**Tracked robot chassis for teaching and prototypes**

**Who needs it**
- Schools, clubs and small labs that want a sturdy base for their own controller, battery and sensors.
- They drive it on indoor floors, take it apart often, and repair it themselves.

**What it is**
- A small two-track tank chassis with electric drive, a flat deck and two front lamps. It is sold without controller and battery.

**Targets**
- Payload: 5 kg on the deck, battery included.
- Supply: 9 V, 22 W when working at rated load.
- At 9 V with full payload: 0.3 m/s on the level, a 10° ramp, and a turn on the spot.
- Climb a 30 mm step unladen, with 15 mm of clearance between the tracks.
- Report distance in steps of 2 mm or finer.
- Survive a jammed track, with 0.93 N m at each driving axle.
- Fit a storage box of 310 × 300 × 140 mm; weigh no more than 1.6 kg.
- A user can replace a damaged piece of track at a desk.

**Must fit**
- An Arduino Uno.
- A standard servo (opening 41.5 × 22 mm) and a 9 g servo (opening 25 × 12 mm).
- Our upper deck, on M3 pillars at 133 × 180 mm.
- Brackets for 25 mm motors (holes 14 × 16 mm) and 37 mm motors (holes 23.5 × 30 mm), for accessories.
- Drive boards with keyed six-way sockets of 2 mm pitch.

**Environment**
- Dry rooms, dust, carpet and hard floors. No water.

**Business**
- 3,000 a year.
- A middle-priced product: cost matters, but it must feel solid.
- We are a small maker of robot kits, with a sheet-metal shop and hand assembly.
- Tooling money covers two small plastics moulds, and no mould or press tool larger than a palm.

**Design reasoning**

**How much track may stand on the floor**

I expect the chassis to weigh about 1.4 kg, so with 5 kg aboard it presses on the floor with 6.4 × 9.81 = 63 N. I allow a tenth of that for rolling resistance, 6.3 N. The 10° ramp adds 63 × sin 10° = 10.9 N, which makes 8.6 N a track.

Turning on the spot is harder, because the tracks scrub sideways. With friction of 0.6, the load spread evenly over a contact length L, and track centres B, each track needs 0.6 × 63 × L / (4B), plus its 3.1 N of rolling. If I fill the 310 mm box with wheels on the floor, L is about 250 mm. At B = 222 mm that comes to nearly 14 N a track. If I lift the front wheel, L falls to 170 mm and the need to 10.4 N.

The lifted wheel also deals with the step. Its axle is 36 mm above the row behind it, so the track rises at 35° and stays straight up to 41 mm above the floor. A 30 mm edge therefore meets a slope. Each side gets this idler, three road wheels 57 mm apart, and a rear wheel in the same level row.

**Keeping the drive off the floor**

A driving wheel at the rear on the floor would have the track round almost half of it, which is good for grip. But its motor shaft would carry ground shocks, and a 25 mm motor there would hang only 15 mm above the floor. I raise the sprocket to 82.5 mm, between the idler and the deck. The shaft then carries only track pull, and the top of the track stays below the deck. The price is a wrap of 33°, less than two links.

Twenty teeth at 7.7 mm pitch pass 154 mm a turn, on a pitch radius of 24.6 mm. Turning needs 10.4 N × 0.0246 m = 0.26 N m. A bought 25 mm gearmotor, 75:1 on 9 V, is rated at 0.29 N m, runs free at 150 rpm and stalls at 0.93 N m. Two at 1.2 A take 21.6 W. On the level under full load they slow to about 137 rpm, or 0.35 m/s.

The motors lie end to end. Each is 66.8 mm long with its encoder cap, so they need 134 mm of the 155 mm between the side plates. A four-pole magnet on the rear shaft passes two Hall latches, giving 150 pulses a sprocket turn, or 1.03 mm each.

At stall the pull is 0.93 / 0.0246 = 38 N. It acts 26 mm outside the gearbox bush, so the 4 mm shaft sees about 180 MPa in bending where its flat begins. The torque brings that to some 220 MPa, before any notch effect. The motor's maker must still give the shaft's yield and permitted side load, and the bush will wear under hard use.

The sprocket is two stamped toothed discs on three 28 mm brass pillars. A turned 6061 coupling drives the inner disc by two flats and clamps the outer one with an M4 screw. The shaft ends on the floor of the coupling's bore, which sets the teeth in line without measuring.

**Links, not a belt**

A rubber belt is one piece and runs quietly, but its mould would be far larger than a palm, and one tear scraps it. I use 81 acetal links a side. That is 486,000 a year, which earns the first mould. Each link hinges on a 1.5 mm stainless pin, headed from wire, whose knurled end grips the outermost knuckle. A user drives out two pins and swaps a link.

With so little wrap, the teeth must not push the track outward. Their flanks start at 15°, which puts the push 6° off the track's line. Tan 6° is 0.105, so modest friction holds the knuckle in its seat.

The rear axle sits in a slot with 6 mm of travel. Drawing it back lengthens the path by about 1.9 times as much, 11.6 mm in all. That is more than one pitch, so a worn track can lose a link and still be set taut.

**Wheels that guide without weight**

Two horns on each link need a channel between two rims. A solid aluminium wheel 47 mm across and 21 mm wide, with a groove 17 mm wide and 4.5 mm deep, weighs about 70 g, and ten would use up over two fifths of the mass budget. A moulded wheel would be light, but it needs a third mould; the encoder cap takes the second. So a wheel is two stamped 2 mm discs on three bought 17 mm pillars, about 35 g with its axle. At 60,000 discs a year a small press tool pays. The horns run 0.4 mm inside the discs.

Each disc holds a flanged 4 × 7 mm ball bearing. The axle is turned from 303 stainless. With the track jammed, the rear wheel is pulled by both runs, about 75 N, and the 4 mm journal sees about 135 MPa at its shoulder. The M4 axle screw, at 1.5 N m, clamps with 1.5 / (0.2 × 0.004) = 1.9 kN. At a friction of 0.15 one face holds 280 N, so the axle stays put in its slot.

**Frame**

One folded channel would save eight screws and nuts. But the axle screws go in from inside, and a full-length straight driver does not fit across 155 mm. I make a deck and two side plates, so that each plate gets its wheels while it lies flat on the bench. All three are 5052-H32, laser-cut and folded, with no large tool. Both side plates come from one blank, folded opposite ways.

The rear axle sets the thickness. Its 75 N acts 27 mm from the middle of the plate, about 2 N m. With the axle fully back, some 16 mm of metal remains beside the slot, so 2.5 mm sheet sees about 125 MPa. At 1.5 mm that would be some 335 MPa, against a yield of 193. The deck needs less: 50 N at mid-span gives about 13 MPa through its openings. I keep it in the same sheet. Its front folds down into a lip for two bought M12 lamps, which sit behind the noses of the tracks.

**Wiring, building and service**

Each motor has one six-core lead with keyed plugs, both wired alike. The plugs bear 2 A continuously, and a stalled motor takes 4.5 A, so a resettable fuse on each encoder board, which holds 1.5 A and trips by 3, ends a stall. It holds less when warm, so I must check that it still carries 1.2 A under the cap.

Wheels are built on their axles, which line up the bearings before the outer disc is tightened. Then come the side plates, deck and lamps, and for each side in turn the motor, cap, sprocket and track. A pin through the index holes keeps both rows of teeth in step. In service, with the track open, one M2 screw frees a wheel from outside.

**Check against the brief**

The model below doesn't yet have the load marks that I ask for here. They must be in before it is released.

- Payload: met for strength by calculation, missed for safe loading. The load must sit behind the front road wheels; 5 kg on the front edge of the deck tips the chassis on to its idlers. Lines marked on this deck and on the upper one must show how far forward and back the load's centre may lie; tipping tests up and down the 10° ramp have to settle them.
- Power: met to the nearest watt, with 21.6 W for the motors, 0.4 for the lamps and about 0.1 for the sensors.
- Speed: met by calculation at 9 V, 0.35 m/s, if rolling takes a tenth of the weight. On two lithium cells at 7.4 V it drops to about 0.28.
- Ramp: met by calculation with the load near the middle of the deck, 8.6 N a track against 11.8 rated. There is no brake, so it may roll back with the power off. The manual must ask for a chock behind the tracks before it is switched off on a slope, and for a clear floor below, since a flat battery lets it go too. The hazard stays open: if the gearing doesn't hold the full load at 10°, the motors need a brake.
- Turn on the spot: to be tested. It needs 10.4 N against 11.8 with the load spread evenly. If the load stands only under the four wheels, the need is about 12.8 N, above the rating though far below stall, and long turns could overheat the motors. I need a gearmotor rated for at least 0.32 N m, or the maker's figure for how long this one bears that load.
- Step: the geometry suits 30 mm; grip is to be tested.
- Clearance: met, 19 mm under the side plates.
- Distance: met, 1.03 mm.
- Jammed track: to be tested, once the motor shaft's strength is known. I estimate local peaks up to 180 MPa beside the rear axle, close to yield, and the short wrap could let the track skip.
- Size: met, 279 × 264 × 119 mm, and 283 long with the rear wheel fully back.
- Mass: estimated at 1.39 kg (frame 0.43, wheels 0.35, sprockets 0.08, tracks 0.29, motors 0.21, the rest 0.03); to be weighed.
- Track repair: possible link by link, but not yet shown at a desk. The force that drives out a pin, and its grip in a used knuckle, are to be measured.
- Fits: servo openings, holes for 25 and 37 mm brackets, upper-deck holes and six-way plugs are as given. The outer holes for the 25 mm brackets lie 4 mm inward of the side plates' tabs, where an M3 nut, 3.2 mm from centre to corner, clears them. On the tabs' edges they would be half covered, and only the two inner screws of each bracket would go in. The Uno's two left holes are staggered by 1.3 mm and mine are in line, so it goes on with M2 screws.
- Cost: not costed, which must be done before release. The 122 screws, nuts and washers, besides those of the lamps, are the labour I accept for a chassis that comes apart. Motors and gearboxes are unsealed, which suits dry rooms only. Dust and carpet fibres could still get into them, so a long run on carpet must show whether they need a cover.

design.py (build123d, millimetres) builds the pieces and their assembly, and ends with product, the parts list, where each made piece names the folder of its shop programs. Its other words: bodies: what moves as one, the first standing still; joins: how the copies of a body hold; joints: a tree, each at 0 in the pose drawn; couples: gears, screws, belts and cables; rolls: how it runs on the floor; cables: drawn only; order: each copy with the way it comes from, and how far; show: about six seconds of the product at work; along: threaded on before the wire is fixed; carries: the load of its use; yearly: how many are made in a year; spec: the ratings, loads, sizes and flows of such a product; drives: what moves each axis; tools: tool points with their payload; tolerances: datums, sizes and fits that matter, by piece. Part 1 of 2:

FILE: design.py
"""Tracked robot chassis: a folded deck on two side plates, and two link tracks, each driven by a gearmotor."""

from math import acos, atan2, cos, degrees, dist, pi, radians, sin, tan

from build123d import *


# Sheet of the deck and the side plates, and of the discs
SHEET, DISC_T = 2.5, 2
BEND_R = SHEET  # the least that the alloy bears
BEND_OUT = BEND_R + SHEET
M3_CLEAR, M4_CLEAR = 3.4, 4.3

# Deck; its front is toward -y
DECK_W, DECK_L, DECK_CORNER = 155, 198, 10
LIP_W, LIP_H, LIP_CORNER = 108, 32.5, 15
LAMP_X, LAMP_DROP, LAMP_HOLE = 30, 16.5, 13
BOLT_X, BRACKET_Y = 69, 48
BRACKET_37 = (23.5, 30)  # holes of a 37 mm motor bracket; the outer two take the frame screws
BRACKET_25, BRACKET_25_X = (14, 16), 53.5  # holes of a 25 mm motor bracket; the nuts of the outer two clear the side plates' tabs
CORNER_HOLES = (133, 180)  # for the pillars of a second deck
PAIRED_HOLES = [(BOLT_X, 10, M3_CLEAR), (BOLT_X, -10, M3_CLEAR), (42, -16.5, M3_CLEAR), (42, -79.5, M3_CLEAR),
                (45, 0, 15), (37.5, -48, 8), (32, -72.5, 8)]  # x, y, diameter; on both sides
CABLE_HOLE_Y, CABLE_HOLE = 76, 15
SMALL_HOLE = 2.7
BOARD_HOLES = [(-27, -16), (-27, -64), (24.5, -31), (24.5, -59), (-21.3, -16), (21.3, -16), (-21.3, -64), (21.3, -64),
               (-19.5, -23), (-19.5, -51), (24.5, -23), (24.5, -38), (11.5, -39.5)]  # the first four: Arduino Uno
DIAMOND_Y, DIAMOND = 57.5, (14, 10)
FIELD_Y, FIELD_PITCH, FIELD_FRONT_Y = 35.5, 7.1, 26.5
SLOT_W = 3.2
END_SLOT = (86, 4.5)
SIDE_SLOTS, SIDE_SLOT_L = [(59.5, 0), (34, 32)], 23
CORNER_SLOTS, CORNER_SLOT_L = (59.5, 82), 20
CROSS_SLOT_Y, CROSS_SLOT_L = -47, 30.5
SERVO_Y, SERVO, SERVO_NOTCH, SERVO_NOTCH_PITCH = 8, (41.5, 22), (50, 3.5), 10  # standard servo
MICRO_SERVO_Y, MICRO_SERVO, MICRO_SERVO_NOTCH = -76.5, (25, 12), (32.5, 2.5)  # 9 g servo

# Side plate; places are (y, z), from the deck's underside
PLATE_X = DECK_W / 2
PLATE_HALF, PLATE_H = 71.5, 94
TAB_L, TAB_W = 47.5, 13
WAIST_DROP = BEND_OUT + 0.5
MOTOR_AT, IDLER_AT = (-32, -30.5), (-116.5, -48.5)
ROAD_Y, ROAD_Z, ROAD_PITCH = -64.5, -84.5, 57
TENSION_Y, TENSION_TRAVEL = ROAD_Y + 3 * ROAD_PITCH, 6
NOSE_R, NOSE_RISE, NOSE_FALL, NOSE_BLEND = 8, 17, 41, 6
TAIL_Y, TAIL_R, TAIL_RISE, TAIL_BLEND = 110.5, PLATE_H + ROAD_Z, 22, 18
MOTOR_HOLE, MOTOR_SCREWS = 8, 17
GRID_AT, GRID_PITCH, GRID_HOLE = (16, -24.5), 8, 2.5
GILLS_Y, GILLS_Z, GILL, GILL_LEAN = (-79.5, -29.5, 26.5), -60, (16, 2.8), 13

# Free wheel; along its axle from the side plate's outer face
WHEEL_D, WHEEL_BOLTS_R, WHEEL_WINDOW = 47, 8.25, (11, 18.7, 72)  # window: inner and outer radius, angle
DISC_HOLE, INDEX_R, INDEX_HOLE, WINDOW_CORNER = 3.2, 17, 2.5, 1
PILLAR_AF, WHEEL_PILLAR, SPROCKET_PILLAR = 4.7, 17, 28
PILLAR_THREAD, PILLAR_DRILLED = 7.5, 10
BEARING_BORE, BEARING_D, BEARING_W, FLANGE_D, FLANGE_W = 4, 7, 2.5, 8.2, 0.6  # MF74ZZ
BEARING_SEAT = BEARING_D - 0.01  # K7, a light press; the flanges locate the wheel, and the axle's shoulder and end screw keep the rings in
AXLE_D, AXLE_STAND, ROOT_EDGE = 7, 14.2, 0.1
SHOULDER_D = 5.2  # meets the bearing's inner ring only
SLOT_WASHER_D, SLOT_WASHER_T = 9, 0.8  # ISO 7089; one on each face of the plate bridges the rear axle's slot
END_FLOAT = 0.9  # outlasts the tolerances of discs and pillars, and lets the track line the wheels up
JOURNAL_D = BEARING_BORE - 0.01
WHEEL_FROM = AXLE_STAND + SLOT_WASHER_T + FLANGE_W
WHEEL_TO = WHEEL_FROM + WHEEL_PILLAR + 2 * DISC_T
AXLE_L = AXLE_STAND + WHEEL_PILLAR + 2 * (DISC_T + FLANGE_W) + END_FLOAT
AXLE_M4, AXLE_M2 = (8.7, 10.8), (7, 8.5)  # depth tapped and drilled
LEAD_IN = 0.3
WHEEL_X = PLATE_X + SHEET + (WHEEL_FROM + WHEEL_TO) / 2

# Track link; x across from its inner edge, y from its own pin to the next, z toward the tread
PITCH, LINKS, TRACK_W = 7.7, 81, 42
KNUCKLE_R, SOLE, LINK_GAP = 1.7, 1.4, 0.2
FINGERS = [(4, 9), (13.5, 19), (23.5, 28), (34, 36.8)]
BAR_L, BAR_W, TREAD, BAR_TAPER, BAR_RUN_OUT = 40.5, 2.6, 3.3, 6, (2.5, 1.2)
RIB, RIB_TOP, CROSS_RIB_TOP, FINGER_FLARE, POCKET_DRAFT, POCKET_CORNER = 0.9, 2.3, 1.5, 1, 2, 0.3
WEB_TOP, TOOTH_ROOM = 0.5, 3.4
TIP_TAB = (2.2, 5.8)
HORN_W, HORN_L, HORN_TIP, HORN_H, HORN_PLAY = 1.8, 3.8, (1.2, 1.6), 4.4, 0.4
PIN_D, PIN_L, PIN_POINT = 1.5, BAR_L, (0.9, 0.8)  # point: its diameter and length
KNURL_MEAN, KNURL_D, KNURL_L = 1.58, 1.65, 3.4  # a straight knurl: before rolling, and over its crests
PIN_SEAT, PIN_RUN, PIN_MOUTH = 1.55, 1.75, 0.2
KNURL_TOL, SEAT_TOL = 0.02, 0.035  # plus or minus; only the knurl's bite in its seat keeps a pin in the track
RUN_HOLE_Y = PITCH - (PIN_RUN - PIN_D) / 2  # set back by its play, so that the taut track has the sprocket's pitch

# Sprocket and coupling; along the shaft from the side plate's outer face
TEETH, SPROCKET_D, TOOTH_TIP_R = 20, 53, 1
TOOTH_FLANK = 15  # at the seat; it presses 6 degrees off the track's line, within friction, so that a knuckle can't climb it
PITCH_R = PITCH / 2 / sin(pi / TEETH)
SEAT_R = KNUCKLE_R + 0.15
SPROCKET_BOLTS_R, SPROCKET_WINDOW = 11, (13.5, 19.5, 66)
SPROCKET_FROM = (WHEEL_FROM + WHEEL_TO - SPROCKET_PILLAR) / 2 - DISC_T
SPROCKET_TO = SPROCKET_FROM + SPROCKET_PILLAR + 2 * DISC_T
COLLAR_D, COLLAR_L, SHANK_D = 12, 7, 8
COLLAR_GAP = 0.3  # keeps the inner disc off the collar, so that the outer one seats on the shank's end
SET_SCREW_ANGLES = (90, 180)  # the first on the shaft's flat, the second a quarter turn on
SHANK_L = COLLAR_GAP + DISC_T + SPROCKET_PILLAR  # reaches the outer disc, so that the centre screw clamps solid metal
DRIVE_D, DRIVE_AF, DRIVE_L, DRIVE_PLAY = 10, 8.4, COLLAR_GAP + DISC_T, 0.2  # two flats that drive the inner disc
COUPLING_FROM = SPROCKET_FROM - COLLAR_GAP - COLLAR_L
COUPLING_L = COLLAR_L + SHANK_L
COUPLING_M4 = (15.5, 17.5)  # depth tapped and drilled
TOOTH_ROWS = [1.3 + k * (SPROCKET_PILLAR + DISC_T) for k in range(2)]  # from the track's inner edge
TRACK_X = PLATE_X + SHEET + SPROCKET_FROM + DISC_T / 2 - TOOTH_ROWS[0]

# Gearmotor; along its shaft from the mounting face
GEARBOX_D, GEARBOX_L, CAN_D, CAN_L, RATIO = 25, 23, 24.4, 30.8, 75
SHAFT_D, SHAFT_AF, SHAFT_L, BOSS_D, BOSS_L = 4, 3.5, 14.5, 7, 2.5
CAN_END = -GEARBOX_L - CAN_L
REAR_BOSS_D, REAR_BOSS_L, ROTOR_SHAFT_D, TERMINAL_Y = 6.4, 1.5, 2, 9
RATED_NM, STALL_NM, FREE_RPM = 0.29, 0.93, 150
COUPLING_BORE = SHAFT_L - SHEET - COUPLING_FROM  # the shaft's end stops on its flat floor, with the teeth in line with the wheels

# Encoder; along the shaft, backward from the end of the can
BOARD_D, BOARD_T, BOARD_BORE, TERMINAL_HOLE = 23, 1.2, 3, 2.3
BOARD_TOP = REAR_BOSS_L + BOARD_T
CROPPED = 0.5  # the socket's tails and the sensors' legs are cropped to this under the board, which leaves 1 to the can
SOCKET_X, WAYS, WAY_PITCH, SOCKET_HOLE = 6.5, 6, 2, 0.75  # JST PH, side entry
SOCKET_BACK, SOCKET_FRONT, SOCKET_W, SOCKET_H = 1.35, 6.25, 13.9, 4.8
PLUG_L, PLUG_T, PLUG_IN = 6.9, 3.6, 4.5
HALL_R, HALL_ANGLES, HALL_PITCH, HALL_HOLE = 8.7, (157.5, 202.5), 1.27, 0.75  # half a pole apart, which tells the direction
FUSE, FUSE_X = (3.2, 4.5, 1.2), -4.5  # size 1812, between the shaft and the sensors
MAGNET_D, MAGNET_T, MAGNET_AT = 14, 3, 8
CAP_L, CAP_SKIRT, CAP_WALL, CAP_PLAY, CAP_DRAFT = 13, 3, 1, 0.15, 1
CAP_BARB, CAP_BEAD = 0.35, (0.8, 1.1)  # beads that snap under the board: their hold, and where their crests begin and end
TONGUE_W, TONGUE_ROOT, CAP_SLIT = 8, 10, 1.2  # the two tongues that carry them

# Lamp; along its axis, forward from the lip's face
BEZEL_D, BEZEL_L, LAMP_THREAD, LAMP_PITCH, LAMP_BACK = 14, 6.5, 12, 0.75, 8
LED_D, LED_LEGS, LED_LEG_END = 8, 2.5, -13
LAMP_WASHER_D, LAMP_WASHER_T, LAMP_NUT_AF, LAMP_NUT_T = 18, 1, 14, 3

# Leads; they are tucked under the deck until the buyer's controller is fitted
CORE_D, LAMP_CORE_D = 1.3, 1
LEAD_END, LAMP_LEAD_END = (6, -58, -32), (3, -64, -16)  # their free plugs, from the deck's underside

WHEEL_PATH_R = WHEEL_D / 2 + KNUCKLE_R
DECK_Z = WHEEL_PATH_R + TREAD - ROAD_Z
LIP_Y = -DECK_L / 2 - BEND_OUT
ON_Z = (Align.CENTER, Align.CENTER, Align.MIN)
UNDER_Z = (Align.CENTER, Align.CENTER, Align.MAX)


def polar(centre, radius, angle):
    return centre[0] + radius * cos(radians(angle)), centre[1] + radius * sin(radians(angle))


def nearest(shapes, point):
    return shapes.sort_by_distance(Vector(point))[0]


# ---------------------------------------------------------------- frame

def deck_face():
    with BuildSketch() as face:
        RectangleRounded(DECK_W, DECK_L, DECK_CORNER)
        with BuildSketch(mode=Mode.SUBTRACT):
            with GridLocations(2 * BOLT_X - BRACKET_37[0], 2 * BRACKET_Y, 2, 2), GridLocations(*BRACKET_37, 2, 2):
                Circle(M3_CLEAR / 2)
            with GridLocations(2 * BRACKET_25_X, 2 * BRACKET_Y, 2, 2), GridLocations(*BRACKET_25, 2, 2):
                Circle(M3_CLEAR / 2)
            with GridLocations(*CORNER_HOLES, 2, 2):
                Circle(M3_CLEAR / 2)
            for x, y, d in PAIRED_HOLES:
                with Locations((x, y), (-x, y)):
                    Circle(d / 2)
            with Locations((0, CABLE_HOLE_Y)):
                Circle(CABLE_HOLE / 2)
            with Locations(*BOARD_HOLES, (0, FIELD_Y + FIELD_PITCH)):
                Circle(SMALL_HOLE / 2)
            with Locations((0, FIELD_Y)):
                with GridLocations(FIELD_PITCH, 0, 6, 1):
                    Circle(SMALL_HOLE / 2)
                with GridLocations(3 * FIELD_PITCH, 2 * FIELD_PITCH, 2, 2):
                    Circle(SMALL_HOLE / 2)
            with Locations((0, FIELD_FRONT_Y)):
                Circle(M3_CLEAR / 2)
            with Locations((0, DIAMOND_Y)):
                with GridLocations(DIAMOND[0], 0, 2, 1):
                    Circle(M3_CLEAR / 2)
                with GridLocations(0, DIAMOND[1], 1, 2):
                    Circle(M3_CLEAR / 2)
            with GridLocations(0, CORNER_HOLES[1], 1, 2):
                SlotOverall(*END_SLOT)
            with Locations(*[(side * x, y) for x, y in SIDE_SLOTS for side in (1, -1)]):
                SlotOverall(SIDE_SLOT_L, SLOT_W, rotation=90)
            for side, end in ((1, 1), (1, -1), (-1, 1), (-1, -1)):
                with Locations((side * CORNER_SLOTS[0], end * CORNER_SLOTS[1])):
                    SlotOverall(CORNER_SLOT_L, SLOT_W, rotation=-45 * side * end)
            with Locations((0, CROSS_SLOT_Y)):
                SlotOverall(CROSS_SLOT_L, SLOT_W)
            with Locations((0, SERVO_Y)):
                RectangleRounded(*SERVO, 0.5)
                with GridLocations(0, SERVO_NOTCH_PITCH, 1, 2):
                    SlotOverall(*SERVO_NOTCH)
            with Locations((0, MICRO_SERVO_Y)):
                RectangleRounded(*MICRO_SERVO, 0.5)
                SlotOverall(*MICRO_SERVO_NOTCH)
    return face.sketch


def lip_face():
    """The flat of the lip, hanging from the end of its bend at y = 0."""
    with BuildSketch() as face:
        Rectangle(LIP_W, LIP_H - BEND_OUT, align=(Align.CENTER, Align.MAX))
        fillet(face.vertices().group_by(Axis.Y)[0], LIP_CORNER)
        with Locations((0, BEND_OUT - LAMP_DROP)), GridLocations(2 * LAMP_X, 0, 2, 1):
            Circle(LAMP_HOLE / 2, mode=Mode.SUBTRACT)
    return face.sketch


def bend_section(align):
    """One quarter of the ring between a bend's inner and outer radius."""
    with BuildSketch() as section:
        Circle(BEND_OUT)
        Circle(BEND_R, mode=Mode.SUBTRACT)
        Rectangle(BEND_OUT, BEND_OUT, align=align, mode=Mode.INTERSECT)
    return section.sketch


def make_deck():
    top, lip, bend = deck_face(), lip_face(), bend_section((Align.MAX, Align.MIN))
    with BuildPart() as deck:
        extrude(top, SHEET)
        extrude(Plane.YZ * Pos(-DECK_L / 2, -BEND_R) * bend, LIP_W / 2, both=True)
        extrude(Plane.XZ.offset(-LIP_Y - SHEET) * Pos(0, -BEND_R) * lip, SHEET)
    return deck.part


def side_face():
    """The flat of a side plate, up to where the bends of its tabs begin."""
    tail = (TAIL_Y, ROAD_Z)
    nose_top, nose_under = polar(IDLER_AT, NOSE_R, 90 + NOSE_RISE), polar(IDLER_AT, NOSE_R, 270 - NOSE_FALL)
    tail_top = polar(tail, TAIL_R, 90 - TAIL_RISE)
    throat = (-PLATE_HALF, nose_top[1] + (-PLATE_HALF - nose_top[0]) * tan(radians(NOSE_RISE)))
    chin = (nose_under[0] + (nose_under[1] + PLATE_H) / tan(radians(NOSE_FALL)), -PLATE_H)
    back = (PLATE_HALF, tail_top[1] + (tail_top[0] - PLATE_HALF) * tan(radians(TAIL_RISE)))
    waist = PLATE_HALF - TAB_L
    with BuildSketch() as face:
        with BuildLine():
            Polyline(nose_under, chin, (TAIL_Y, -PLATE_H))
            ThreePointArc((TAIL_Y, -PLATE_H), polar(tail, TAIL_R, 0), tail_top)
            Polyline(tail_top, back, (PLATE_HALF, -BEND_OUT), (waist, -BEND_OUT), (waist, -WAIST_DROP),
                     (-waist, -WAIST_DROP), (-waist, -BEND_OUT), (-PLATE_HALF, -BEND_OUT), throat, nose_top)
            ThreePointArc(nose_top, polar(IDLER_AT, NOSE_R, 180), nose_under)
        make_face()
        for corner, radius in ((throat, NOSE_BLEND), (chin, NOSE_BLEND), (back, TAIL_BLEND)):
            fillet(nearest(face.vertices(), corner), radius)
        with Locations(IDLER_AT, *[(ROAD_Y + k * ROAD_PITCH, ROAD_Z) for k in range(3)]):
            Circle(M4_CLEAR / 2, mode=Mode.SUBTRACT)
        with Locations((TENSION_Y, ROAD_Z)):
            SlotCenterToCenter(TENSION_TRAVEL, M4_CLEAR, mode=Mode.SUBTRACT)
        with Locations(MOTOR_AT):
            Circle(MOTOR_HOLE / 2, mode=Mode.SUBTRACT)
            with GridLocations(MOTOR_SCREWS, 0, 2, 1):
                Circle(DISC_HOLE / 2, mode=Mode.SUBTRACT)
        with Locations(GRID_AT), GridLocations(GRID_PITCH, GRID_PITCH, 6, 2):
            Circle(GRID_HOLE / 2, mode=Mode.SUBTRACT)
        with Locations(*[(y, GILLS_Z) for y in GILLS_Y]), GridLocations(GRID_PITCH, 0, 3, 1):
            SlotOverall(*GILL, rotation=90 + GILL_LEAN, mode=Mode.SUBTRACT)
    return face.sketch


def tabs_face():
    """The flats of both tabs, x along the plate, y inward from the end of their bends."""
    with BuildSketch() as face:
        with GridLocations(2 * PLATE_HALF - TAB_L, 0, 2, 1):
            Rectangle(TAB_L, TAB_W - BEND_R, align=(Align.CENTER, Align.MIN))
        with Locations((0, PLATE_X - BEND_R - BOLT_X)), GridLocations(2 * BRACKET_Y, 0, 2, 1), GridLocations(BRACKET_37[1], 0, 2, 1):
            Circle(M3_CLEAR / 2, mode=Mode.SUBTRACT)
    return face.sketch


def make_right_side_plate():
    side, tabs, bend = side_face(), tabs_face(), bend_section((Align.MIN, Align.MIN))
    with BuildPart() as plate:
        extrude(Plane.YZ * side, SHEET, dir=(1, 0, 0))
        for end in (1, -1):
            extrude(Plane.XZ.offset(end * (PLATE_HALF - TAB_L / 2)) * Pos(-BEND_R, -BEND_OUT) * bend, TAB_L / 2, both=True)
        extrude(Pos(-BEND_R, 0) * Rot(0, 0, 90) * tabs, -SHEET)
    return plate.part


def make_left_side_plate():
    right = make_right_side_plate()
    with BuildPart() as plate:
        add(mirror(right, Plane.YZ, mode=Mode.PRIVATE))
    return plate.part


# ---------------------------------------------------------------- wheels and sprockets

def disc_piercing(bolts_r, window):
    """Three windows, a pillar hole on each spoke, and the index hole."""
    inner, outer, angle = window
    with BuildSketch() as one:
        Circle(outer)
        Circle(inner, mode=Mode.SUBTRACT)
        Polygon((0, 0), polar((0, 0), 2 * outer, 60 - angle / 2), polar((0, 0), 2 * outer, 60 + angle / 2), align=None, mode=Mode.INTERSECT)
        fillet(one.vertices(), WINDOW_CORNER)
    with BuildSketch() as piercing:
        with PolarLocations(0, 3):
            add(one.sketch)
        with PolarLocations(bolts_r, 3):
            Circle(DISC_HOLE / 2)
        with Locations((INDEX_R, 0)):
            Circle(INDEX_HOLE / 2)
    return piercing.sketch


def make_wheel_disc():
    piercing = disc_piercing(WHEEL_BOLTS_R, WHEEL_WINDOW)
    with BuildPart() as disc:
        with BuildSketch():
            Circle(WHEEL_D / 2)
            Circle(BEARING_SEAT / 2, mode=Mode.SUBTRACT)
            add(piercing, mode=Mode.SUBTRACT)
        extrude(amount=DISC_T)
        chamfer(nearest(disc.edges().filter_by(GeomType.CIRCLE), (0, 0, DISC_T)), LEAD_IN)
    return disc.part


def toothed_face():
    """A round seat for each knuckle, and steep flanks that curve away as a knuckle swings in about its neighbour."""
    root = polar((PITCH_R, 0), SEAT_R, 90 + TOOTH_FLANK)
    with BuildSketch() as gap:
        with BuildLine():
            tip = JernArc(root, polar((0, 0), 1, TOOTH_FLANK), PITCH - SEAT_R, 36) @ 1
            mirror(about=Plane.XZ)
            Line(tip, (tip.X, -tip.Y))
            ThreePointArc((root[0], -root[1]), (PITCH_R - SEAT_R, 0), root)
        make_face()
    piercing = disc_piercing(SPROCKET_BOLTS_R, SPROCKET_WINDOW)
    with BuildSketch() as face:
        Circle(SPROCKET_D / 2)
        with PolarLocations(0, TEETH):
            add(gap.sketch, mode=Mode.SUBTRACT)
        fillet([v for v in face.vertices() if Vector(v).length > PITCH_R + 1], TOOTH_TIP_R)
        add(piercing, mode=Mode.SUBTRACT)
    return face.sketch


def make_inner_toothed_disc():
    face = toothed_face()
    with BuildPart() as disc:
        extrude(face, DISC_T)
        with BuildSketch():
            Circle((DRIVE_D + DRIVE_PLAY) / 2)
            Rectangle(2 * DRIVE_D, DRIVE_AF + DRIVE_PLAY, mode=Mode.INTERSECT)
        extrude(amount=DISC_T, mode=Mode.SUBTRACT)
    return disc.part


def make_outer_toothed_disc():
    face = toothed_face()
    with BuildPart() as disc:
        extrude(face, DISC_T)
        Hole(M4_CLEAR / 2)
    return disc.part


def blind_hole(d, depth, drill_d, drilled):
    """A tapped or reamed hole from z = 0 down, with the drilled part and the drill's point under it."""
    point = drill_d / 2 / tan(radians(59))
    with BuildPart() as hole:
        with BuildSketch(Plane.XZ):
            Polygon((0, 0), (0, -drilled - point), (drill_d / 2, -drilled), (drill_d / 2, -depth), (d / 2, -depth), (d / 2, 0), align=None)
        revolve(axis=Axis.Z)
    return hole.part


def pillar(length):
    """Stock hexagon standoff, tapped M3 from both ends."""
    hole = blind_hole(3, PILLAR_THREAD, 2.5, PILLAR_DRILLED)
    with BuildPart() as post:
        with BuildSketch():
            RegularPolygon(PILLAR_AF / 2, 6, major_radius=False)
        extrude(amount=length)
        with Locations(Pos(0, 0, length), Rot(180, 0, 0)):
            add(hole, mode=Mode.SUBTRACT)
    return post.part


def make_wheel_pillar():
    return pillar(WHEEL_PILLAR)


def make_sprocket_pillar():
    return pillar(SPROCKET_PILLAR)


def make_axle():
    root, tip = blind_hole(4, AXLE_M4[0], 3.3, AXLE_M4[1]), blind_hole(2, AXLE_M2[0], 1.6, AXLE_M2[1])
    with BuildPart() as axle:
        Cylinder(AXLE_D / 2, AXLE_STAND, align=ON_Z)
        Cylinder(JOURNAL_D / 2, AXLE_L, align=ON_Z)
        rims = axle.edges().filter_by(GeomType.CIRCLE)
        chamfer(rims.group_by(SortBy.RADIUS)[-1].sort_by(Axis.Z)[-1], (AXLE_D - SHOULDER_D) / 2)
        chamfer(axle.edges().filter_by(GeomType.CIRCLE).sort_by(Axis.Z)[-1], LEAD_IN)
        chamfer(axle.edges().filter_by(GeomType.CIRCLE).sort_by(Axis.Z)[0], ROOT_EDGE)
        with Locations(Rot(180, 0, 0)):
            add(root, mode=Mode.SUBTRACT)
        with Locations((0, 0, AXLE_L)):
            add(tip, mode=Mode.SUBTRACT)
    return axle.part


def make_coupling():
    thread = blind_hole(4, COUPLING_M4[0], 3.3, COUPLING_M4[1])
    with BuildPart() as coupling:
        Cylinder(COLLAR_D / 2, COLLAR_L, align=ON_Z)
        Cylinder(SHANK_D / 2, COUPLING_L, align=ON_Z)
        rims = coupling.edges().filter_by(GeomType.CIRCLE).sort_by(Axis.Z)
        chamfer([rims[0], rims[-1]], LEAD_IN)
        with BuildSketch(Plane.XY.offset(COLLAR_L)):
            Circle(DRIVE_D / 2)
            Rectangle(2 * DRIVE_D, DRIVE_AF, mode=Mode.INTERSECT)
        extrude(amount=DRIVE_L)
        Cylinder(SHAFT_D / 2, COUPLING_BORE, align=ON_Z, mode=Mode.SUBTRACT)  # for the motor's 4 mm shaft
        chamfer(nearest(coupling.edges().filter_by(GeomType.CIRCLE), (0, 0, 0)), LEAD_IN)
        with Locations((0, 0, COUPLING_L)):
            add(thread, mode=Mode.SUBTRACT)
        for angle in SET_SCREW_ANGLES:
            with Locations(Rot(0, 0, angle) * Pos(0, 0, COLLAR_L / 2) * Rot(0, 90, 0)):
                Cylinder(4 / 2, COLLAR_D, align=ON_Z, mode=Mode.SUBTRACT)
    return coupling.part


def make_bearing_outer_ring():
    """With its flange on z = 0, and both shields."""
    with BuildPart() as ring:
        Cylinder(BEARING_D / 2, BEARING_W, align=ON_Z)
        Cylinder(FLANGE_D / 2, FLANGE_W, align=ON_Z)
        Hole(5.1 / 2)
        with Locations((0, 0, 0), (0, 0, BEARING_W)):
            Cylinder(6.3 / 2, 0.4, mode=Mode.SUBTRACT)
    return ring.part


def make_bearing_inner_ring():
    with BuildPart() as ring:
        Cylinder(5 / 2, BEARING_W, align=ON_Z)
        Hole(BEARING_BORE / 2)
    return ring.part


# ---------------------------------------------------------------- track

KNUCKLES = list(zip([0] + [b + LINK_GAP for a, b in FINGERS], [a - LINK_GAP for a, b in FINGERS] + [BAR_L]))
BACK_Y = KNUCKLE_R + LINK_GAP
HORNS_X = [WHEEL_X - TRACK_X + side * (WHEEL_PILLAR / 2 - HORN_PLAY - HORN_W / 2) for side in (-1, 1)]


def link_blank():
    """A track link without its pin holes. The pads on its knuckles and on those of its neighbour make up one cross bar."""
    with BuildPart() as link:
        # Sole, with the tab at its outer edge and a gap for each row of sprocket teeth
        with BuildSketch(Plane.XY.offset(-SOLE)):
            Rectangle(BAR_L, PITCH - BACK_Y, align=Align.MIN)
            with Locations((BAR_L, TIP_TAB[0])):
                Rectangle(TRACK_W - BAR_L, TIP_TAB[1] - TIP_TAB[0], align=Align.MIN)
            with Locations(*[(x, 0) for x in TOOTH_ROWS]):
                Rectangle(TOOTH_ROOM, PITCH, align=(Align.CENTER, Align.MIN), mode=Mode.SUBTRACT)
            for start, end in FINGERS:
                with Locations((start - LINK_GAP, 0)):
                    Rectangle(end - start + 2 * LINK_GAP, BACK_Y, align=Align.MIN, mode=Mode.SUBTRACT)
        extrude(amount=SOLE + WEB_TOP)
        # Cross ribs between the fingers, and a rim on the tab
        with BuildSketch():
            for start, end in KNUCKLES[1:3]:
                with Locations((start - RIB, PITCH - BACK_Y)):
                    Rectangle(end - start + 2 * RIB, RIB, align=(Align.MIN, Align.MAX))
            with Locations((TRACK_W, TIP_TAB[0])):
                Rectangle(RIB, TIP_TAB[1] - TIP_TAB[0], align=(Align.MAX, Align.MIN))
        extrude(amount=CROSS_RIB_TOP)
        # Fingers, each with slanted ribs round a pocket in its tread
        for start, end in FINGERS:
            with BuildSketch(Plane.XY.offset(-SOLE)):
                Polygon((start, PITCH), (start, PITCH - BACK_Y), (start - FINGER_FLARE, BACK_Y), (start - FINGER_FLARE, RIB),
                        (end + FINGER_FLARE, RIB), (end + FINGER_FLARE, BACK_Y), (end, PITCH - BACK_Y), (end, PITCH), align=None)
                with Locations((start - LINK_GAP, 0)):
                    Rectangle(end - start + 2 * LINK_GAP, BACK_Y, align=Align.MIN, mode=Mode.SUBTRACT)
            extrude(amount=SOLE + RIB_TOP)
            with BuildSketch(Plane.XY.offset(RIB_TOP)) as pocket:
                Polygon((start + LINK_GAP, BACK_Y + RIB), (end - LINK_GAP, BACK_Y + RIB), (end - RIB, PITCH - KNUCKLE_R), (start + RIB, PITCH - KNUCKLE_R), align=None)
                fillet(pocket.vertices(), POCKET_CORNER)
            extrude(amount=WEB_TOP - RIB_TOP, taper=POCKET_DRAFT, mode=Mode.SUBTRACT)
        # Knuckles on both pins, with their pads
        for y, spans in ((0, KNUCKLES), (PITCH, FINGERS)):
            for start, end in spans:
                with BuildSketch(Plane.YZ.offset(start)), Locations((y, 0)):
                    Circle(KNUCKLE_R)
                    Trapezoid(BAR_W + 0.3, TREAD, 90 - BAR_TAPER, align=(Align.CENTER, Align.MIN))
                extrude(amount=end - start)
        # The bar runs out toward both edges, and is nicked where the knuckles meet
        with BuildSketch(Plane.XZ):
            for x, way in ((0, 1), (BAR_L, -1)):
                Polygon((x, TREAD), (x, TREAD - BAR_RUN_OUT[1]), (x + way * BAR_RUN_OUT[0], TREAD), align=None)
            with Locations(*[(x, TREAD) for start, end in FINGERS for x in (start - LINK_GAP / 2, end + LINK_GAP / 2)]):
                RegularPolygon(0.6, 4)
        extrude(amount=2 * PITCH, both=True, mode=Mode.SUBTRACT)
        # Guide horns, which run between the discs of the wheels
        for x in HORNS_X:
            with BuildSketch(Plane((x, PITCH / 2, -SOLE))):
                Rectangle(HORN_W, HORN_L)
            with BuildSketch(Plane((x, PITCH / 2, -SOLE - HORN_H))):
                Rectangle(*HORN_TIP)
            loft()
    return link.part


def make_track_link():
    blank = link_blank()
    with BuildPart() as link:
        add(blank)
        with BuildSketch(Plane.YZ):
            Circle(PIN_SEAT / 2)
            with Locations((RUN_HOLE_Y, 0)):
                Circle(PIN_RUN / 2)
        extrude(amount=BAR_L, mode=Mode.SUBTRACT)
        chamfer(nearest(link.edges().filter_by(GeomType.CIRCLE), (BAR_L, 0, 0)), PIN_MOUTH)
    return link.part


def pin_profile(end_d):
    return [(0, 0), (PIN_POINT[0] / 2, 0), (PIN_D / 2, PIN_POINT[1]), (PIN_D / 2, PIN_L - KNURL_L), (end_d / 2, PIN_L - KNURL_L + LEAD_IN), (end_d / 2, PIN_L), (0, PIN_L)]


def make_track_pin():
    """Its point finds the holes; its knurled end, at the top, bites into the outermost knuckle."""
    with BuildPart() as pin:
        with BuildSketch(Plane.XZ):
            Polygon(*pin_profile(KNURL_D), align=None)
        revolve(axis=Axis.Z)
    return pin.part


def halve(too_far, low, high):
    for _ in range(36):
        middle = (low + high) / 2
        low, high = (low, middle) if too_far(middle) else (middle, high)
    return low


def track_pins(rear_y):
    """(y, z) of LINKS + 1 pins on the taut track, from the top of the sprocket rearward."""
    wheels = [(MOTOR_AT, PITCH_R), ((rear_y, ROAD_Z), WHEEL_PATH_R), ((ROAD_Y, ROAD_Z), WHEEL_PATH_R), (IDLER_AT, WHEEL_PATH_R), (MOTOR_AT, PITCH_R)]
    legs, angle = [], 90
    for (a, ra), (b, rb) in zip(wheels, wheels[1:]):
        leave = degrees(atan2(b[1] - a[1], b[0] - a[0]) + acos((ra - rb) / dist(a, b)))
        legs.append((a, ra, angle, radians((angle - leave) % 360) * ra, polar(a, ra, leave), polar(b, rb, leave)))
        angle = leave

    def along(run):
        for centre, radius, start, arc, a, b in legs:
            if run < arc:
                return polar(centre, radius, start - degrees(run / radius))
            run -= arc
            if run < dist(a, b):
                return tuple(p + (q - p) * run / dist(a, b) for p, q in zip(a, b))
            run -= dist(a, b)
        return polar(MOTOR_AT, PITCH_R, angle - degrees(run / PITCH_R))

    run, pins = 0, [along(0)]
    for _ in range(LINKS):
        run = halve(lambda s: dist(along(s), pins[-1]) > PITCH, run, run + 2 * PITCH)
        pins.append(along(run))
    return pins


# The rear wheel is drawn back in its slot until the track is taut
REAR_Y = halve(lambda y: track_pins(y)[-1][0] < MOTOR_AT[0], TENSION_Y - TENSION_TRAVEL / 2, TENSION_Y + TENSION_TRAVEL / 2)


# ---------------------------------------------------------------- gearmotor and encoder

def make_gearbox():
    with BuildPart() as box:
        Cylinder(GEARBOX_D / 2, GEARBOX_L, align=UNDER_Z)
        with BuildSketch(Plane.XZ):
            with Locations((GEARBOX_D / 2, -6.5), (GEARBOX_D / 2, 6 - GEARBOX_L)):
                Rectangle(0.4, 0.3)
            with Locations((0, -7)):
                Rectangle(GEARBOX_D / 2 - 1, GEARBOX_L - 10, align=(Align.MIN, Align.MAX))  # room of the gears
        revolve(axis=Axis.Z, mode=Mode.SUBTRACT)
        Hole(6 / 2)
        with GridLocations(MOTOR_SCREWS, 0, 2, 1):
            Hole(3 / 2, 6)
        with GridLocations(0, MOTOR_SCREWS, 1, 2):
            CounterBoreHole(0.8, 2.3, 0.4, 1.5)
    return box.part


def make_gearbox_bush():
    with BuildPart() as bush:
        Cylinder(BOSS_D / 2, BOSS_L, align=ON_Z)
        Cylinder(6 / 2, 7, align=UNDER_Z)
        Hole((SHAFT_D + 0.04) / 2)
    return bush.part


def make_output_shaft():
    with BuildPart() as shaft:
        Cylinder(SHAFT_D / 2, SHAFT_L, align=ON_Z)
        chamfer(shaft.edges().sort_by(Axis.Z)[-1], LEAD_IN)
        Cylinder(SHAFT_D / 2, 15.7, align=UNDER_Z)
        with Locations((0, 0, -7.1)):
            Cylinder(14 / 2, 3, align=UNDER_Z)  # last gear
        with Locations((0, 0, BOSS_L + 0.1)):
            Cylinder(6 / 2, 0.5, align=ON_Z)  # retaining clip
        with Locations((0, SHAFT_AF - SHAFT_D / 2, BOSS_L + 1.5)):
            Box(SHAFT_D, SHAFT_D, SHAFT_L, align=(Align.CENTER, Align.MIN, Align.MIN), mode=Mode.SUBTRACT)
    return shaft.part


def make_motor_can():
    """With its magnets, bushes and two terminals."""
    with BuildPart() as can:
        with Locations((0, 0, CAN_END)):
            Cylinder(CAN_D / 2, CAN_L, align=ON_Z)
            chamfer(can.edges().filter_by(GeomType.CIRCLE), LEAD_IN)
            Cylinder(REAR_BOSS_D / 2, REAR_BOSS_L, align=UNDER_Z)
            with GridLocations(0, 2 * TERMINAL_Y, 1, 2):
                Box(2, 0.5, 4.2, align=UNDER_Z)
        with Locations((0, 0, CAN_END + 2)):
            Cylinder(17.6 / 2, CAN_L - 4, align=ON_Z, mode=Mode.SUBTRACT)
        Hole((ROTOR_SHAFT_D + 0.04) / 2)
    return can.part


def make_motor_rotor():
    """Shaft, pinion, armature and commutator."""
    with BuildPart() as rotor:
        for d, start, end in ((ROTOR_SHAFT_D, CAN_END - MAGNET_AT - MAGNET_T, -16), (5.6, -21, -16), (17, CAN_END + 9, -GEARBOX_L - 5),
                              (5, CAN_END + 2.1, -GEARBOX_L - 2.1)):
            with Locations((0, 0, start)):
                Cylinder(d / 2, end - start, align=ON_Z)
    return rotor.part


def make_encoder_magnet():
    with BuildPart() as magnet:
        Cylinder(MAGNET_D / 2, MAGNET_T, align=ON_Z)
        Hole((ROTOR_SHAFT_D - 0.02) / 2)
    return magnet.part


def make_encoder_board():
    with BuildPart() as board:
        with BuildSketch():
            Circle(BOARD_D / 2)
            Circle(BOARD_BORE / 2, mode=Mode.SUBTRACT)
            with GridLocations(0, 2 * TERMINAL_Y, 1, 2):
                Circle(TERMINAL_HOLE / 2, mode=Mode.SUBTRACT)
            with Locations((SOCKET_X, 0)), GridLocations(0, WAY_PITCH, 1, WAYS):
                Circle(SOCKET_HOLE / 2, mode=Mode.SUBTRACT)
            with Locations(*[Rot(0, 0, a) * Pos(HALL_R, 0) for a in HALL_ANGLES]), GridLocations(0, HALL_PITCH, 1, 3):
                Circle(HALL_HOLE / 2, mode=Mode.SUBTRACT)
        extrude(amount=BOARD_T)
    return board.part


def make_hall_sensor():
    """Stands on the board, its face level with the magnet."""
    rise = MAGNET_AT - BOARD_TOP
    with BuildPart() as sensor:
        with Locations((0, 0, rise)):
            Box(1.5, 4, 3, align=ON_Z)
        with Locations((0, 0, rise)), GridLocations(0, HALL_PITCH, 1, 3):
            Box(0.4, 0.45, rise + BOARD_T + CROPPED, align=UNDER_Z)
    return sensor.part


def make_encoder_fuse():
    with BuildPart() as body:
        Box(*FUSE, align=ON_Z)
    return body.part


def make_encoder_socket():
    """Open toward +x, with a keyway in its roof."""
    with BuildPart() as socket:
        with Locations((-SOCKET_BACK, 0, 0)):
            Box(SOCKET_BACK + SOCKET_FRONT, SOCKET_W, SOCKET_H, align=(Align.MIN, Align.CENTER, Align.MIN))
        with Locations((SOCKET_FRONT, 0, SOCKET_H / 2)):
            Box(PLUG_IN, WAYS * WAY_PITCH + 0.7, PLUG_T + 0.1, align=(Align.MAX, Align.CENTER, Align.CENTER), mode=Mode.SUBTRACT)
            Box(PLUG_IN, WAYS * WAY_PITCH / 2 + 0.2, SOCKET_H, align=(Align.MAX, Align.CENTER, Align.MIN), mode=Mode.SUBTRACT)
        with GridLocations(0, WAY_PITCH, 1, WAYS):
            Box(0.5, 0.5, BOARD_T + CROPPED, align=UNDER_Z)
    return socket.part


def plug(ways):
    """JST PH housing with its key; the wires leave at x = PLUG_L."""
    with BuildPart() as housing:
        Box(PLUG_L, ways * WAY_PITCH + 0.6, PLUG_T, align=(Align.MIN, Align.CENTER, Align.CENTER))
        Box(PLUG_L, ways * WAY_PITCH / 2, SOCKET_H / 2, align=(Align.MIN, Align.CENTER, Align.MIN))
        with Locations((PLUG_L, 0, 0)):
            Box(1, ways * WAY_PITCH + 1.8, PLUG_T, align=(Align.MAX, Align.CENTER, Align.CENTER))
    return housing.part


def make_motor_plug():
    return plug(WAYS)


def make_lamp_plug():
    return plug(2)


CAP_BORE = CAN_D + 2 * CAP_PLAY


def cap_outside():
    """z = 0 at the end of the can."""
    rim = CAP_BORE / 2 + CAP_WALL
    with BuildPart() as body:
        with Locations((0, 0, -CAP_SKIRT)):
            Cone(rim, rim - (CAP_SKIRT + CAP_L) * tan(radians(CAP_DRAFT)), CAP_SKIRT + CAP_L, align=ON_Z)
        fillet(body.edges().sort_by(Axis.Z)[-1], 1.2)
    return body.part


def make_encoder_cap():
    """Its skirt slides over the can as far as the shoulder, and the beads on two tongues snap under the board; a notch lets the socket through.
    Both flanks of the beads slope, so that it strips from the mould and a pinch pulls it off."""
    outside, room_r, room_l, bead_r = cap_outside(), BOARD_D / 2 + CAP_PLAY, CAP_L - CAP_WALL, BOARD_D / 2 - CAP_BARB
    roof = (room_r - room_l * tan(radians(CAP_DRAFT)), room_l)
    bead_top, bead_arc = CAP_BEAD[1] + room_r - bead_r, degrees((TONGUE_W + CAP_SLIT) / bead_r)
    with BuildPart() as cap:
        add(outside)
        with BuildSketch(Plane.XZ) as room:
            Polygon((0, -CAP_SKIRT), (CAP_BORE / 2 + CAP_SKIRT * tan(radians(CAP_DRAFT)), -CAP_SKIRT), (CAP_BORE / 2, 0), (room_r, 0), roof, (0, room_l), align=None)
            fillet(nearest(room.vertices(), roof), CAP_WALL / 2)
        revolve(axis=Axis.Z, mode=Mode.SUBTRACT)
        for angle in (90, 270):
            with BuildSketch(Plane.XZ.rotated((0, 0, angle - bead_arc / 2))):
                Polygon((room_r, 0), (room_r, bead_top), (bead_r, CAP_BEAD[1]), (bead_r, CAP_BEAD[0]), align=None)
            revolve(axis=Axis.Z, revolution_arc=bead_arc)
        with BuildSketch(Plane.XZ) as slits:
            with Locations((0, -CAP_SKIRT)), GridLocations(TONGUE_W + CAP_SLIT, 0, 2, 1):
                Trapezoid(CAP_SLIT + 0.5, CAP_SKIRT + TONGUE_ROOT, 90 - CAP_DRAFT, align=(Align.CENTER, Align.MIN))
            fillet(slits.vertices().group_by(Axis.Y)[-1], CAP_WALL / 2)
        extrude(amount=CAN_D, both=True, mode=Mode.SUBTRACT)
        with BuildSketch(Plane.YZ), Locations((0, -CAP_SKIRT)):
            Trapezoid(SOCKET_W + 1.4, CAP_SKIRT + BOARD_TOP + SOCKET_H + 0.3, 87, align=(Align.CENTER, Align.MIN))
        extrude(amount=CAN_D, mode=Mode.SUBTRACT)
    return cap.part


# ---------------------------------------------------------------- lamps

def make_lamp_holder():
    front = LAMP_WASHER_T + BEZEL_L
    with BuildPart() as holder:
        with BuildSketch(Plane.XZ):
            Polygon((LED_D / 2, -LAMP_BACK), (LAMP_THREAD / 2, -LAMP_BACK), (LAMP_THREAD / 2, LAMP_WASHER_T), (BEZEL_D / 2, LAMP_WASHER_T),
                    (BEZEL_D / 2 - 0.3, front - 0.5), (BEZEL_D / 2 - 0.7, front), (BEZEL_D / 2 - 1.2, front), (LED_D / 2, 2), align=None)
        revolve(axis=Axis.Z)
    return holder.part


def make_lamp_led():
    with BuildPart() as led:
        with Locations((0, 0, -LAMP_BACK)):
            Cylinder(LED_D / 2, LAMP_BACK + BEZEL_L + 0.5, align=ON_Z)
            fillet(led.edges().sort_by(Axis.Z)[-1], LED_D / 2 - 0.1)
            with GridLocations(0, LED_LEGS, 1, 2):
                Cylinder(0.3, -LED_LEG_END - LAMP_BACK, align=UNDER_Z)
    return led.part


# ---------------------------------------------------------------- screws and nuts

CAP_HEADS = {2: (3.8, 1.5), 3: (5.5, 2.5), 4: (7, 3)}  # ISO 4762: head, key


def cap_screw(d, length, washer=None):
    head, key = CAP_HEADS[d]
    seat = washer[1] if washer else 0
    with BuildPart() as screw:
        Cylinder(d / 2, length - seat, align=UNDER_Z)
        Cylinder(head / 2, d + seat, align=ON_Z)
        rims = screw.edges().filter_by(GeomType.CIRCLE).sort_by(Axis.Z)
        chamfer([rims[0], rims[-1]], 0.1 * d)
        if washer:
            Cylinder(washer[0] / 2, seat, align=ON_Z)
        with BuildSketch(Plane.XY.offset(d + seat)):
            RegularPolygon(key / 2, 6, major_radius=False)
        extrude(amount=-0.55 * d, mode=Mode.SUBTRACT)
    return screw.part


def make_motor_screw():
    with BuildPart() as screw:
        Cylinder(5.6 / 2, 2.4, align=ON_Z)
        fillet(screw.edges().sort_by(Axis.Z)[-1], 1.3)
        Cylinder(3 / 2, 6, align=UNDER_Z)
        with Locations((0, 0, 2.4)), PolarLocations(0, 2, angular_range=180):
            Box(3, 0.7, 1.4, align=UNDER_Z, mode=Mode.SUBTRACT)
    return screw.part


def make_set_screw():
    with BuildPart() as screw:
        Cylinder(4 / 2, 4, align=UNDER_Z)
        chamfer(screw.edges().sort_by(Axis.Z)[0], 0.48)
        with BuildSketch():
            RegularPolygon(2 / 2, 6, major_radius=False)
        extrude(amount=-1.6, mode=Mode.SUBTRACT)
    return screw.part


def plain_washer(bore, outside, thickness):
    with BuildPart() as washer:
        Cylinder(outside / 2, thickness, align=ON_Z)
        Hole(bore / 2)
    return washer.part


def nut(d, across, height):
    with BuildPart() as body:
        Cylinder(across / 2 / cos(pi / 6), height, align=ON_Z)
        chamfer(body.edges().filter_by(GeomType.CIRCLE), 0.3)
        with BuildSketch():
            RegularPolygon(across / 2, 6, major_radius=False)
            Circle(d / 2, mode=Mode.SUBTRACT)
        extrude(amount=height, mode=Mode.INTERSECT)
    return body.part


# ---------------------------------------------------------------- places

SIDES = {"right": 1, "left": -1}
WHEELS = {"idler": IDLER_AT, **{f"road wheel {k + 1}": (ROAD_Y + k * ROAD_PITCH, ROAD_Z) for k in range(3)}, "rear wheel": (REAR_Y, ROAD_Z)}
FLIP = Rot(180, 0, 0)


def on_plate(side, at):
    """On a side plate's outer face: z outward, x rearward."""
    return Plane((side * (PLATE_X + SHEET), at[0], DECK_Z + at[1]), x_dir=(0, 1, 0), z_dir=(side, 0, 0)).location


def up(z):
    return Pos(0, 0, z)


def spokes(radius):
    return [Rot(0, 0, 120 * k) * Pos(radius, 0) for k in range(3)]


def link_places(side):
    """The left track is the right one turned end for end, so that both have their windows inboard."""
    pins = track_pins(REAR_Y)[::side]
    return [Plane((side * TRACK_X, a[0], DECK_Z + a[1]), x_dir=(side, 0, 0), z_dir=(0, side * (a[1] - b[1]), side * (b[0] - a[0]))).location
            for a, b in zip(pins, pins[1:])]

HUBS = [on_plate(side, at) * Rot(0, 0, 180) for side in SIDES.values() for at in WHEELS.values()]
PACKING = 2 * [SLOT_WASHER_T if label == "rear wheel" else 0 for label in WHEELS]
AXLES = [hub * up(washer) for hub, washer in zip(HUBS, PACKING)]
SLOTS = [on_plate(side, WHEELS["rear wheel"]) for side in SIDES.values()]
DRIVES = [on_plate(side, MOTOR_AT) for side in SIDES.values()]
MOTORS = [drive * up(-SHEET) for drive in DRIVES]
ENCODERS = [motor * up(CAN_END) * FLIP for motor in MOTORS]
MOTOR_PLUGS = [encoder * Pos(SOCKET_X + SOCKET_FRONT - PLUG_IN, 0, BOARD_TOP + SOCKET_H / 2) for encoder in ENCODERS]
LAMPS = [Pos(side * LAMP_X, LIP_Y, DECK_Z + SHEET - LAMP_DROP) * Rot(90, 0, 0) for side in SIDES.values()]
BOLTS = [Pos(side * BOLT_X, end * BRACKET_Y + k * BRACKET_37[1] / 2, DECK_Z) for side in SIDES.values() for end in (-1, 1) for k in (-1, 1)]
LEAD_PLUGS = [Pos(side * LEAD_END[0], LEAD_END[1], DECK_Z + LEAD_END[2]) * Rot(0, 0, 90 - 90 * side) * Rot(-90 * side, 0, 0) for side in SIDES.values()]
LAMP_PLUGS = [Pos(side * LAMP_LEAD_END[0], LAMP_LEAD_END[1], DECK_Z + LAMP_LEAD_END[2]) * Rot(0, 0, 90 - 90 * side) * Rot(90, 0, 0) for side in SIDES.values()]
LINK_PLACES = [place for side in SIDES.values() for place in link_places(side)]

if __name__ == "__main__":
    wheel_disc, wheel_pillar, axle = make_wheel_disc(), make_wheel_pillar(), make_axle()
    outer_ring, inner_ring = make_bearing_outer_ring(), make_bearing_inner_ring()
    inner_disc, outer_disc, sprocket_pillar, coupling = make_inner_toothed_disc(), make_outer_toothed_disc(), make_sprocket_pillar(), make_coupling()
    link, pin = make_track_link(), make_track_pin()
    gearbox, bush, shaft, can, rotor = make_gearbox(), make_gearbox_bush(), make_output_shaft(), make_motor_can(), make_motor_rotor()
    magnet, board, hall, socket, cap = make_encoder_magnet(), make_encoder_board(), make_hall_sensor(), make_encoder_socket(), make_encoder_cap()
    encoder_fuse = make_encoder_fuse()
    motor_plug, lamp_plug = make_motor_plug(), make_lamp_plug()
    holder, led, lamp_nut = make_lamp_holder(), make_lamp_led(), nut(LAMP_THREAD, LAMP_NUT_AF, LAMP_NUT_T)
    lamp_washer, slot_washer = plain_washer(LAMP_THREAD + 0.2, LAMP_WASHER_D, LAMP_WASHER_T), plain_washer(M4_CLEAR, SLOT_WASHER_D, SLOT_WASHER_T)
    frame_screw, frame_nut, disc_screw, axle_screw = cap_screw(3, 12), nut(3, 5.5, 2.4), cap_screw(3, 8), cap_screw(4, 10)
    end_screw, centre_screw, motor_screw, set_screw = cap_screw(2, 6, washer=(5, 0.3)), cap_screw(4, 16), make_motor_screw(), make_set_screw()
    bearing_seats = [up(WHEEL_FROM - FLANGE_W), up(WHEEL_TO + FLANGE_W) * FLIP]
    set_screw_seats = [Rot(0, 0, angle) * Rot(0, 90, 0) * up(tip + 4) for angle, tip in zip(SET_SCREW_ANGLES, (SHAFT_AF - SHAFT_D / 2, SHAFT_D / 2))]
    assembly = Compound(children=[
        up(DECK_Z) * make_deck(),  # Deck-1
        Pos(PLATE_X, 0, DECK_Z) * make_right_side_plate(),  # Right side plate-1
        Pos(-PLATE_X, 0, DECK_Z) * make_left_side_plate(),  # Left side plate-1
        *[bolt * up(SHEET) * frame_screw for bolt in BOLTS],  # Frame screw
        *[bolt * up(-SHEET) * FLIP * frame_nut for bolt in BOLTS],  # Frame nut
        *[place * axle for place in AXLES],  # Axle
        *[slot * seat * slot_washer for slot in SLOTS for seat in (up(0), up(-SHEET) * FLIP)],  # Slot washer
        *[hub * up(-SHEET - washer) * FLIP * axle_screw for hub, washer in zip(HUBS, PACKING)],  # Axle screw
        *[place * up(AXLE_L) * end_screw for place in AXLES],  # Axle end screw
        *[hub * seat * inner_ring for hub in HUBS for seat in bearing_seats],  # Bearing inner ring
        *[hub * seat * outer_ring for hub in HUBS for seat in bearing_seats],  # Bearing outer ring
        *[hub * seat * wheel_disc for hub in HUBS for seat in (up(WHEEL_FROM + DISC_T) * FLIP, up(WHEEL_TO - DISC_T))],  # Wheel disc
        *[hub * spoke * up(WHEEL_FROM + DISC_T) * wheel_pillar for hub in HUBS for spoke in spokes(WHEEL_BOLTS_R)],  # Wheel pillar
        *[hub * spoke * seat * disc_screw for hub in HUBS for seat in (up(WHEEL_FROM) * FLIP, up(WHEEL_TO)) for spoke in spokes(WHEEL_BOLTS_R)],  # Wheel screw
        *[drive * up(COUPLING_FROM) * coupling for drive in DRIVES],  # Coupling
        *[drive * up(COUPLING_FROM + COLLAR_L / 2) * seat * set_screw for drive in DRIVES for seat in set_screw_seats],  # Set screw
        *[drive * up(SPROCKET_FROM) * inner_disc for drive in DRIVES],  # Inner toothed disc
        *[drive * up(SPROCKET_TO - DISC_T) * outer_disc for drive in DRIVES],  # Outer toothed disc
        *[drive * spoke * up(SPROCKET_FROM + DISC_T) * sprocket_pillar for drive in DRIVES for spoke in spokes(SPROCKET_BOLTS_R)],  # Sprocket pillar
        *[drive * spoke * seat * disc_screw for drive in DRIVES for seat in (up(SPROCKET_FROM) * FLIP, up(SPROCKET_TO)) for spoke in spokes(SPROCKET_BOLTS_R)],  # Sprocket screw
        *[drive * up(SPROCKET_TO) * centre_screw for drive in DRIVES],  # Centre screw
        *[motor * gearbox for motor in MOTORS],  # Gearbox
        *[motor * bush for motor in MOTORS],  # Gearbox bush
        *[motor * shaft for motor in MOTORS],  # Output shaft
        *[motor * can for motor in MOTORS],  # Motor can
        *[motor * rotor for motor in MOTORS],  # Motor rotor
        *[drive * Pos(k * MOTOR_SCREWS / 2, 0) * motor_screw for drive in DRIVES for k in (-1, 1)],  # Motor screw
        *[encoder * up(REAR_BOSS_L) * board for encoder in ENCODERS],  # Encoder board
        *[encoder * Rot(0, 0, a) * Pos(HALL_R, 0, BOARD_TOP) * hall for encoder in ENCODERS for a in HALL_ANGLES],  # Hall sensor
        *[encoder * Pos(SOCKET_X, 0, BOARD_TOP) * socket for encoder in ENCODERS],  # Encoder socket
        *[encoder * Pos(FUSE_X, 0, BOARD_TOP) * encoder_fuse for encoder in ENCODERS],  # Encoder fuse
        *[encoder * up(MAGNET_AT) * magnet for encoder in ENCODERS],  # Encoder magnet
        *[encoder * cap for encoder in ENCODERS],  # Encoder cap
        *[place * motor_plug for place in MOTOR_PLUGS + LEAD_PLUGS],  # Motor plug
        *[lamp * holder for lamp in LAMPS],  # Lamp holder
        *[lamp * led for lamp in LAMPS],  # Lamp LED
        *[lamp * seat * lamp_washer for lamp in LAMPS for seat in (up(0), up(-SHEET) * FLIP)],  # Lamp washer
        *[lamp * up(-SHEET - LAMP_WASHER_T) * FLIP * lamp_nut for lamp in LAMPS],  # Lamp nut
        *[place * lamp_plug for place in LAMP_PLUGS],  # Lamp plug
        *[place * link for place in LINK_PLACES],  # Track link
        *[place * Rot(0, 90, 0) * pin for place in LINK_PLACES],  # Track pin
    ])


# ---------------------------------------------------------------- product

GOLD, STEEL = "#e8bb1e anodised aluminium", "stainless steel"
GEARMOTOR = "25 mm DC motor with spur gearbox 75:1, 9 V 1.2 A 150 rpm, with rear shaft"
BEARING = "flanged ball bearing MF74ZZ 4x7x2.5"
LAMP = "LED lamp 8 mm white 9 V 20 mA with series resistor, in chromed holder M12x0.75"
pieces = {
    "Deck": {"folder": "deck", "material": "aluminium 5052-H32", "finish": GOLD},
    "Right side plate": {"folder": "right_side_plate", "material": "aluminium 5052-H32", "finish": GOLD},
    "Left side plate": {"folder": "left_side_plate", "material": "aluminium 5052-H32", "finish": GOLD},
    "Wheel disc": {"folder": "wheel_disc", "material": "aluminium 5052-H32", "finish": GOLD},
    "Inner toothed disc": {"folder": "inner_toothed_disc", "material": "aluminium 5052-H32", "finish": GOLD},
    "Outer toothed disc": {"folder": "outer_toothed_disc", "material": "aluminium 5052-H32", "finish": GOLD},
    "Axle": {"folder": "axle", "material": "stainless steel 303", "finish": STEEL},
    "Coupling": {"folder": "coupling", "material": "aluminium 6061-T6", "finish": "aluminium"},
    "Track link": {"folder": "track_link", "material": "acetal (POM)", "finish": "black plastic"},
    "Track pin": {"folder": "track_pin", "material": "stainless steel 304", "finish": STEEL},
    "Encoder board": {"folder": "encoder_board", "material": "FR4", "finish": "green plastic"},
    "Encoder cap": {"folder": "encoder_cap", "material": "PP", "finish": "black plastic"},
    "Gearbox": {"bought": GEARMOTOR, "finish": "zinc steel", "material": "steel", "grams": 40,
                "threads": [{"male": False, "d": 3, "pitch": 0.5, "from": [k * MOTOR_SCREWS / 2, 0, 0], "to": [k * MOTOR_SCREWS / 2, 0, -6]} for k in (-1, 1)]},
    "Gearbox bush": {"bought": GEARMOTOR, "finish": "brass", "material": "bronze", "grams": 1.5},
    "Output shaft": {"bought": GEARMOTOR, "finish": "steel", "material": "steel", "grams": 6},
    "Motor can": {"bought": GEARMOTOR, "finish": "zinc steel", "material": "steel", "grams": 34},
    "Motor rotor": {"bought": GEARMOTOR, "finish": "copper", "material": "steel", "grams": 19},
    "Encoder magnet": {"bought": "encoder magnet 14 x 3, bonded ferrite, four poles, 2 mm bore", "finish": "dark grey plastic", "material": "ferrite", "grams": 1.7},
    "Hall sensor": {"bought": "Hall latch DRV5013ADQLPG, flat TO-92, 2.5 to 38 V", "finish": "black plastic", "material": "epoxy", "grams": 0.1},
    "Encoder fuse": {"bought": "resettable fuse, size 1812, holds 1.5 A, trips by 3 A, 24 V", "finish": "black plastic", "material": "epoxy", "grams": 0.1},
    "Encoder socket": {"bought": f"socket JST S6B-PH-K, 6 ways, its tails cropped to {BOARD_T + CROPPED:g}", "finish": "white plastic", "material": "PA6", "grams": 0.5},
    "Motor plug": {"bought": "plug JST PHR-6, 6 ways, crimped on the motor lead", "finish": "white plastic", "material": "PA6", "grams": 0.5},
    "Lamp plug": {"bought": "plug JST PHR-2, 2 ways, crimped on the lamp lead", "finish": "white plastic", "material": "PA6", "grams": 0.2},
    "Bearing inner ring": {"bought": BEARING, "finish": "steel", "material": "steel", "grams": 0.14},
    "Bearing outer ring": {"bought": BEARING, "finish": "steel", "material": "steel", "grams": 0.3},
    "Lamp holder": {"bought": LAMP, "finish": "chrome", "material": "brass", "grams": 8,
                    "threads": [{"male": True, "d": LAMP_THREAD, "pitch": LAMP_PITCH, "from": [0, 0, 0], "to": [0, 0, -LAMP_BACK]}]},
    "Lamp LED": {"bought": LAMP, "finish": "clear", "material": "epoxy", "grams": 0.9},
    "Lamp washer": {"bought": "nylon washer 12.2 x 18 x 1", "finish": "#efe3c4 plastic", "material": "PA6", "grams": 0.2},
    "Lamp nut": {"bought": "panel nut M12x0.75, 14 across", "finish": "chrome", "material": "brass", "grams": 1.2,
                 "threads": [{"male": False, "d": LAMP_THREAD, "pitch": LAMP_PITCH, "from": [0, 0, 0], "to": [0, 0, LAMP_NUT_T]}]},
    **{piece: {"bought": f"brass hexagon standoff M3 x {length}, {PILLAR_AF} across, female at both ends", "finish": "brass", "material": "brass",
               "threads": [{"male": False, "d": 3, "pitch": 0.5, "from": [0, 0, z], "to": [0, 0, abs(z - PILLAR_THREAD)]} for z in (0, length)]}
       for piece, length in (("Wheel pillar", WHEEL_PILLAR), ("Sprocket pillar", SPROCKET_PILLAR))},
    "Frame screw": {"bought": "ISO4762 M3x12", "finish": STEEL},
    "Frame nut": {"bought": "ISO4032 M3", "finish": STEEL},
    "Slot washer": {"bought": "ISO7089 M4", "finish": STEEL},
    "Axle screw": {"bought": "ISO4762 M4x10", "finish": STEEL},
    "Axle end screw": {"bought": "socket screw M2x6 with captive washer", "finish": STEEL, "material": "stainless steel", "grams": 0.35,
                       "threads": [{"male": True, "d": 2, "pitch": 0.4, "from": [0, 0, 0], "to": [0, 0, -5.7]}]},
    "Wheel screw": {"bought": "ISO4762 M3x8", "finish": STEEL},
    "Sprocket screw": {"bought": "ISO4762 M3x8", "finish": STEEL},
    "Centre screw": {"bought": "ISO4762 M4x16", "finish": STEEL},
    "Set screw": {"bought": "ISO4026 M4x4", "finish": "blackened steel"},
    "Motor screw": {"bought": "ISO7045 M3x6", "finish": STEEL},
}


def of(piece, k, each=1):
    """The copies of a piece on the k-th wheel, drive or lamp."""
    return [f"{piece}-{k * each + n + 1}" for n in range(each)]


def put(copies, source, travel):
    return {"put": copies, "from": source, "travel": travel}


def point(place, x=0, y=0, z=0):
    return [round(v, 3) for v in (place * Pos(x, y, z)).position]


def way(place, x=0, y=0, z=0):
    return point(Location((0, 0, 0), place.orientation), x, y, z)


X, UP, DOWN, FRONT, REAR = [1, 0, 0], [0, 0, 1], [0, 0, -1], [0, -1, 0], [0, 1, 0]
bodies, joints, joins, couples, drives = {"frame": []}, [], [], [], []
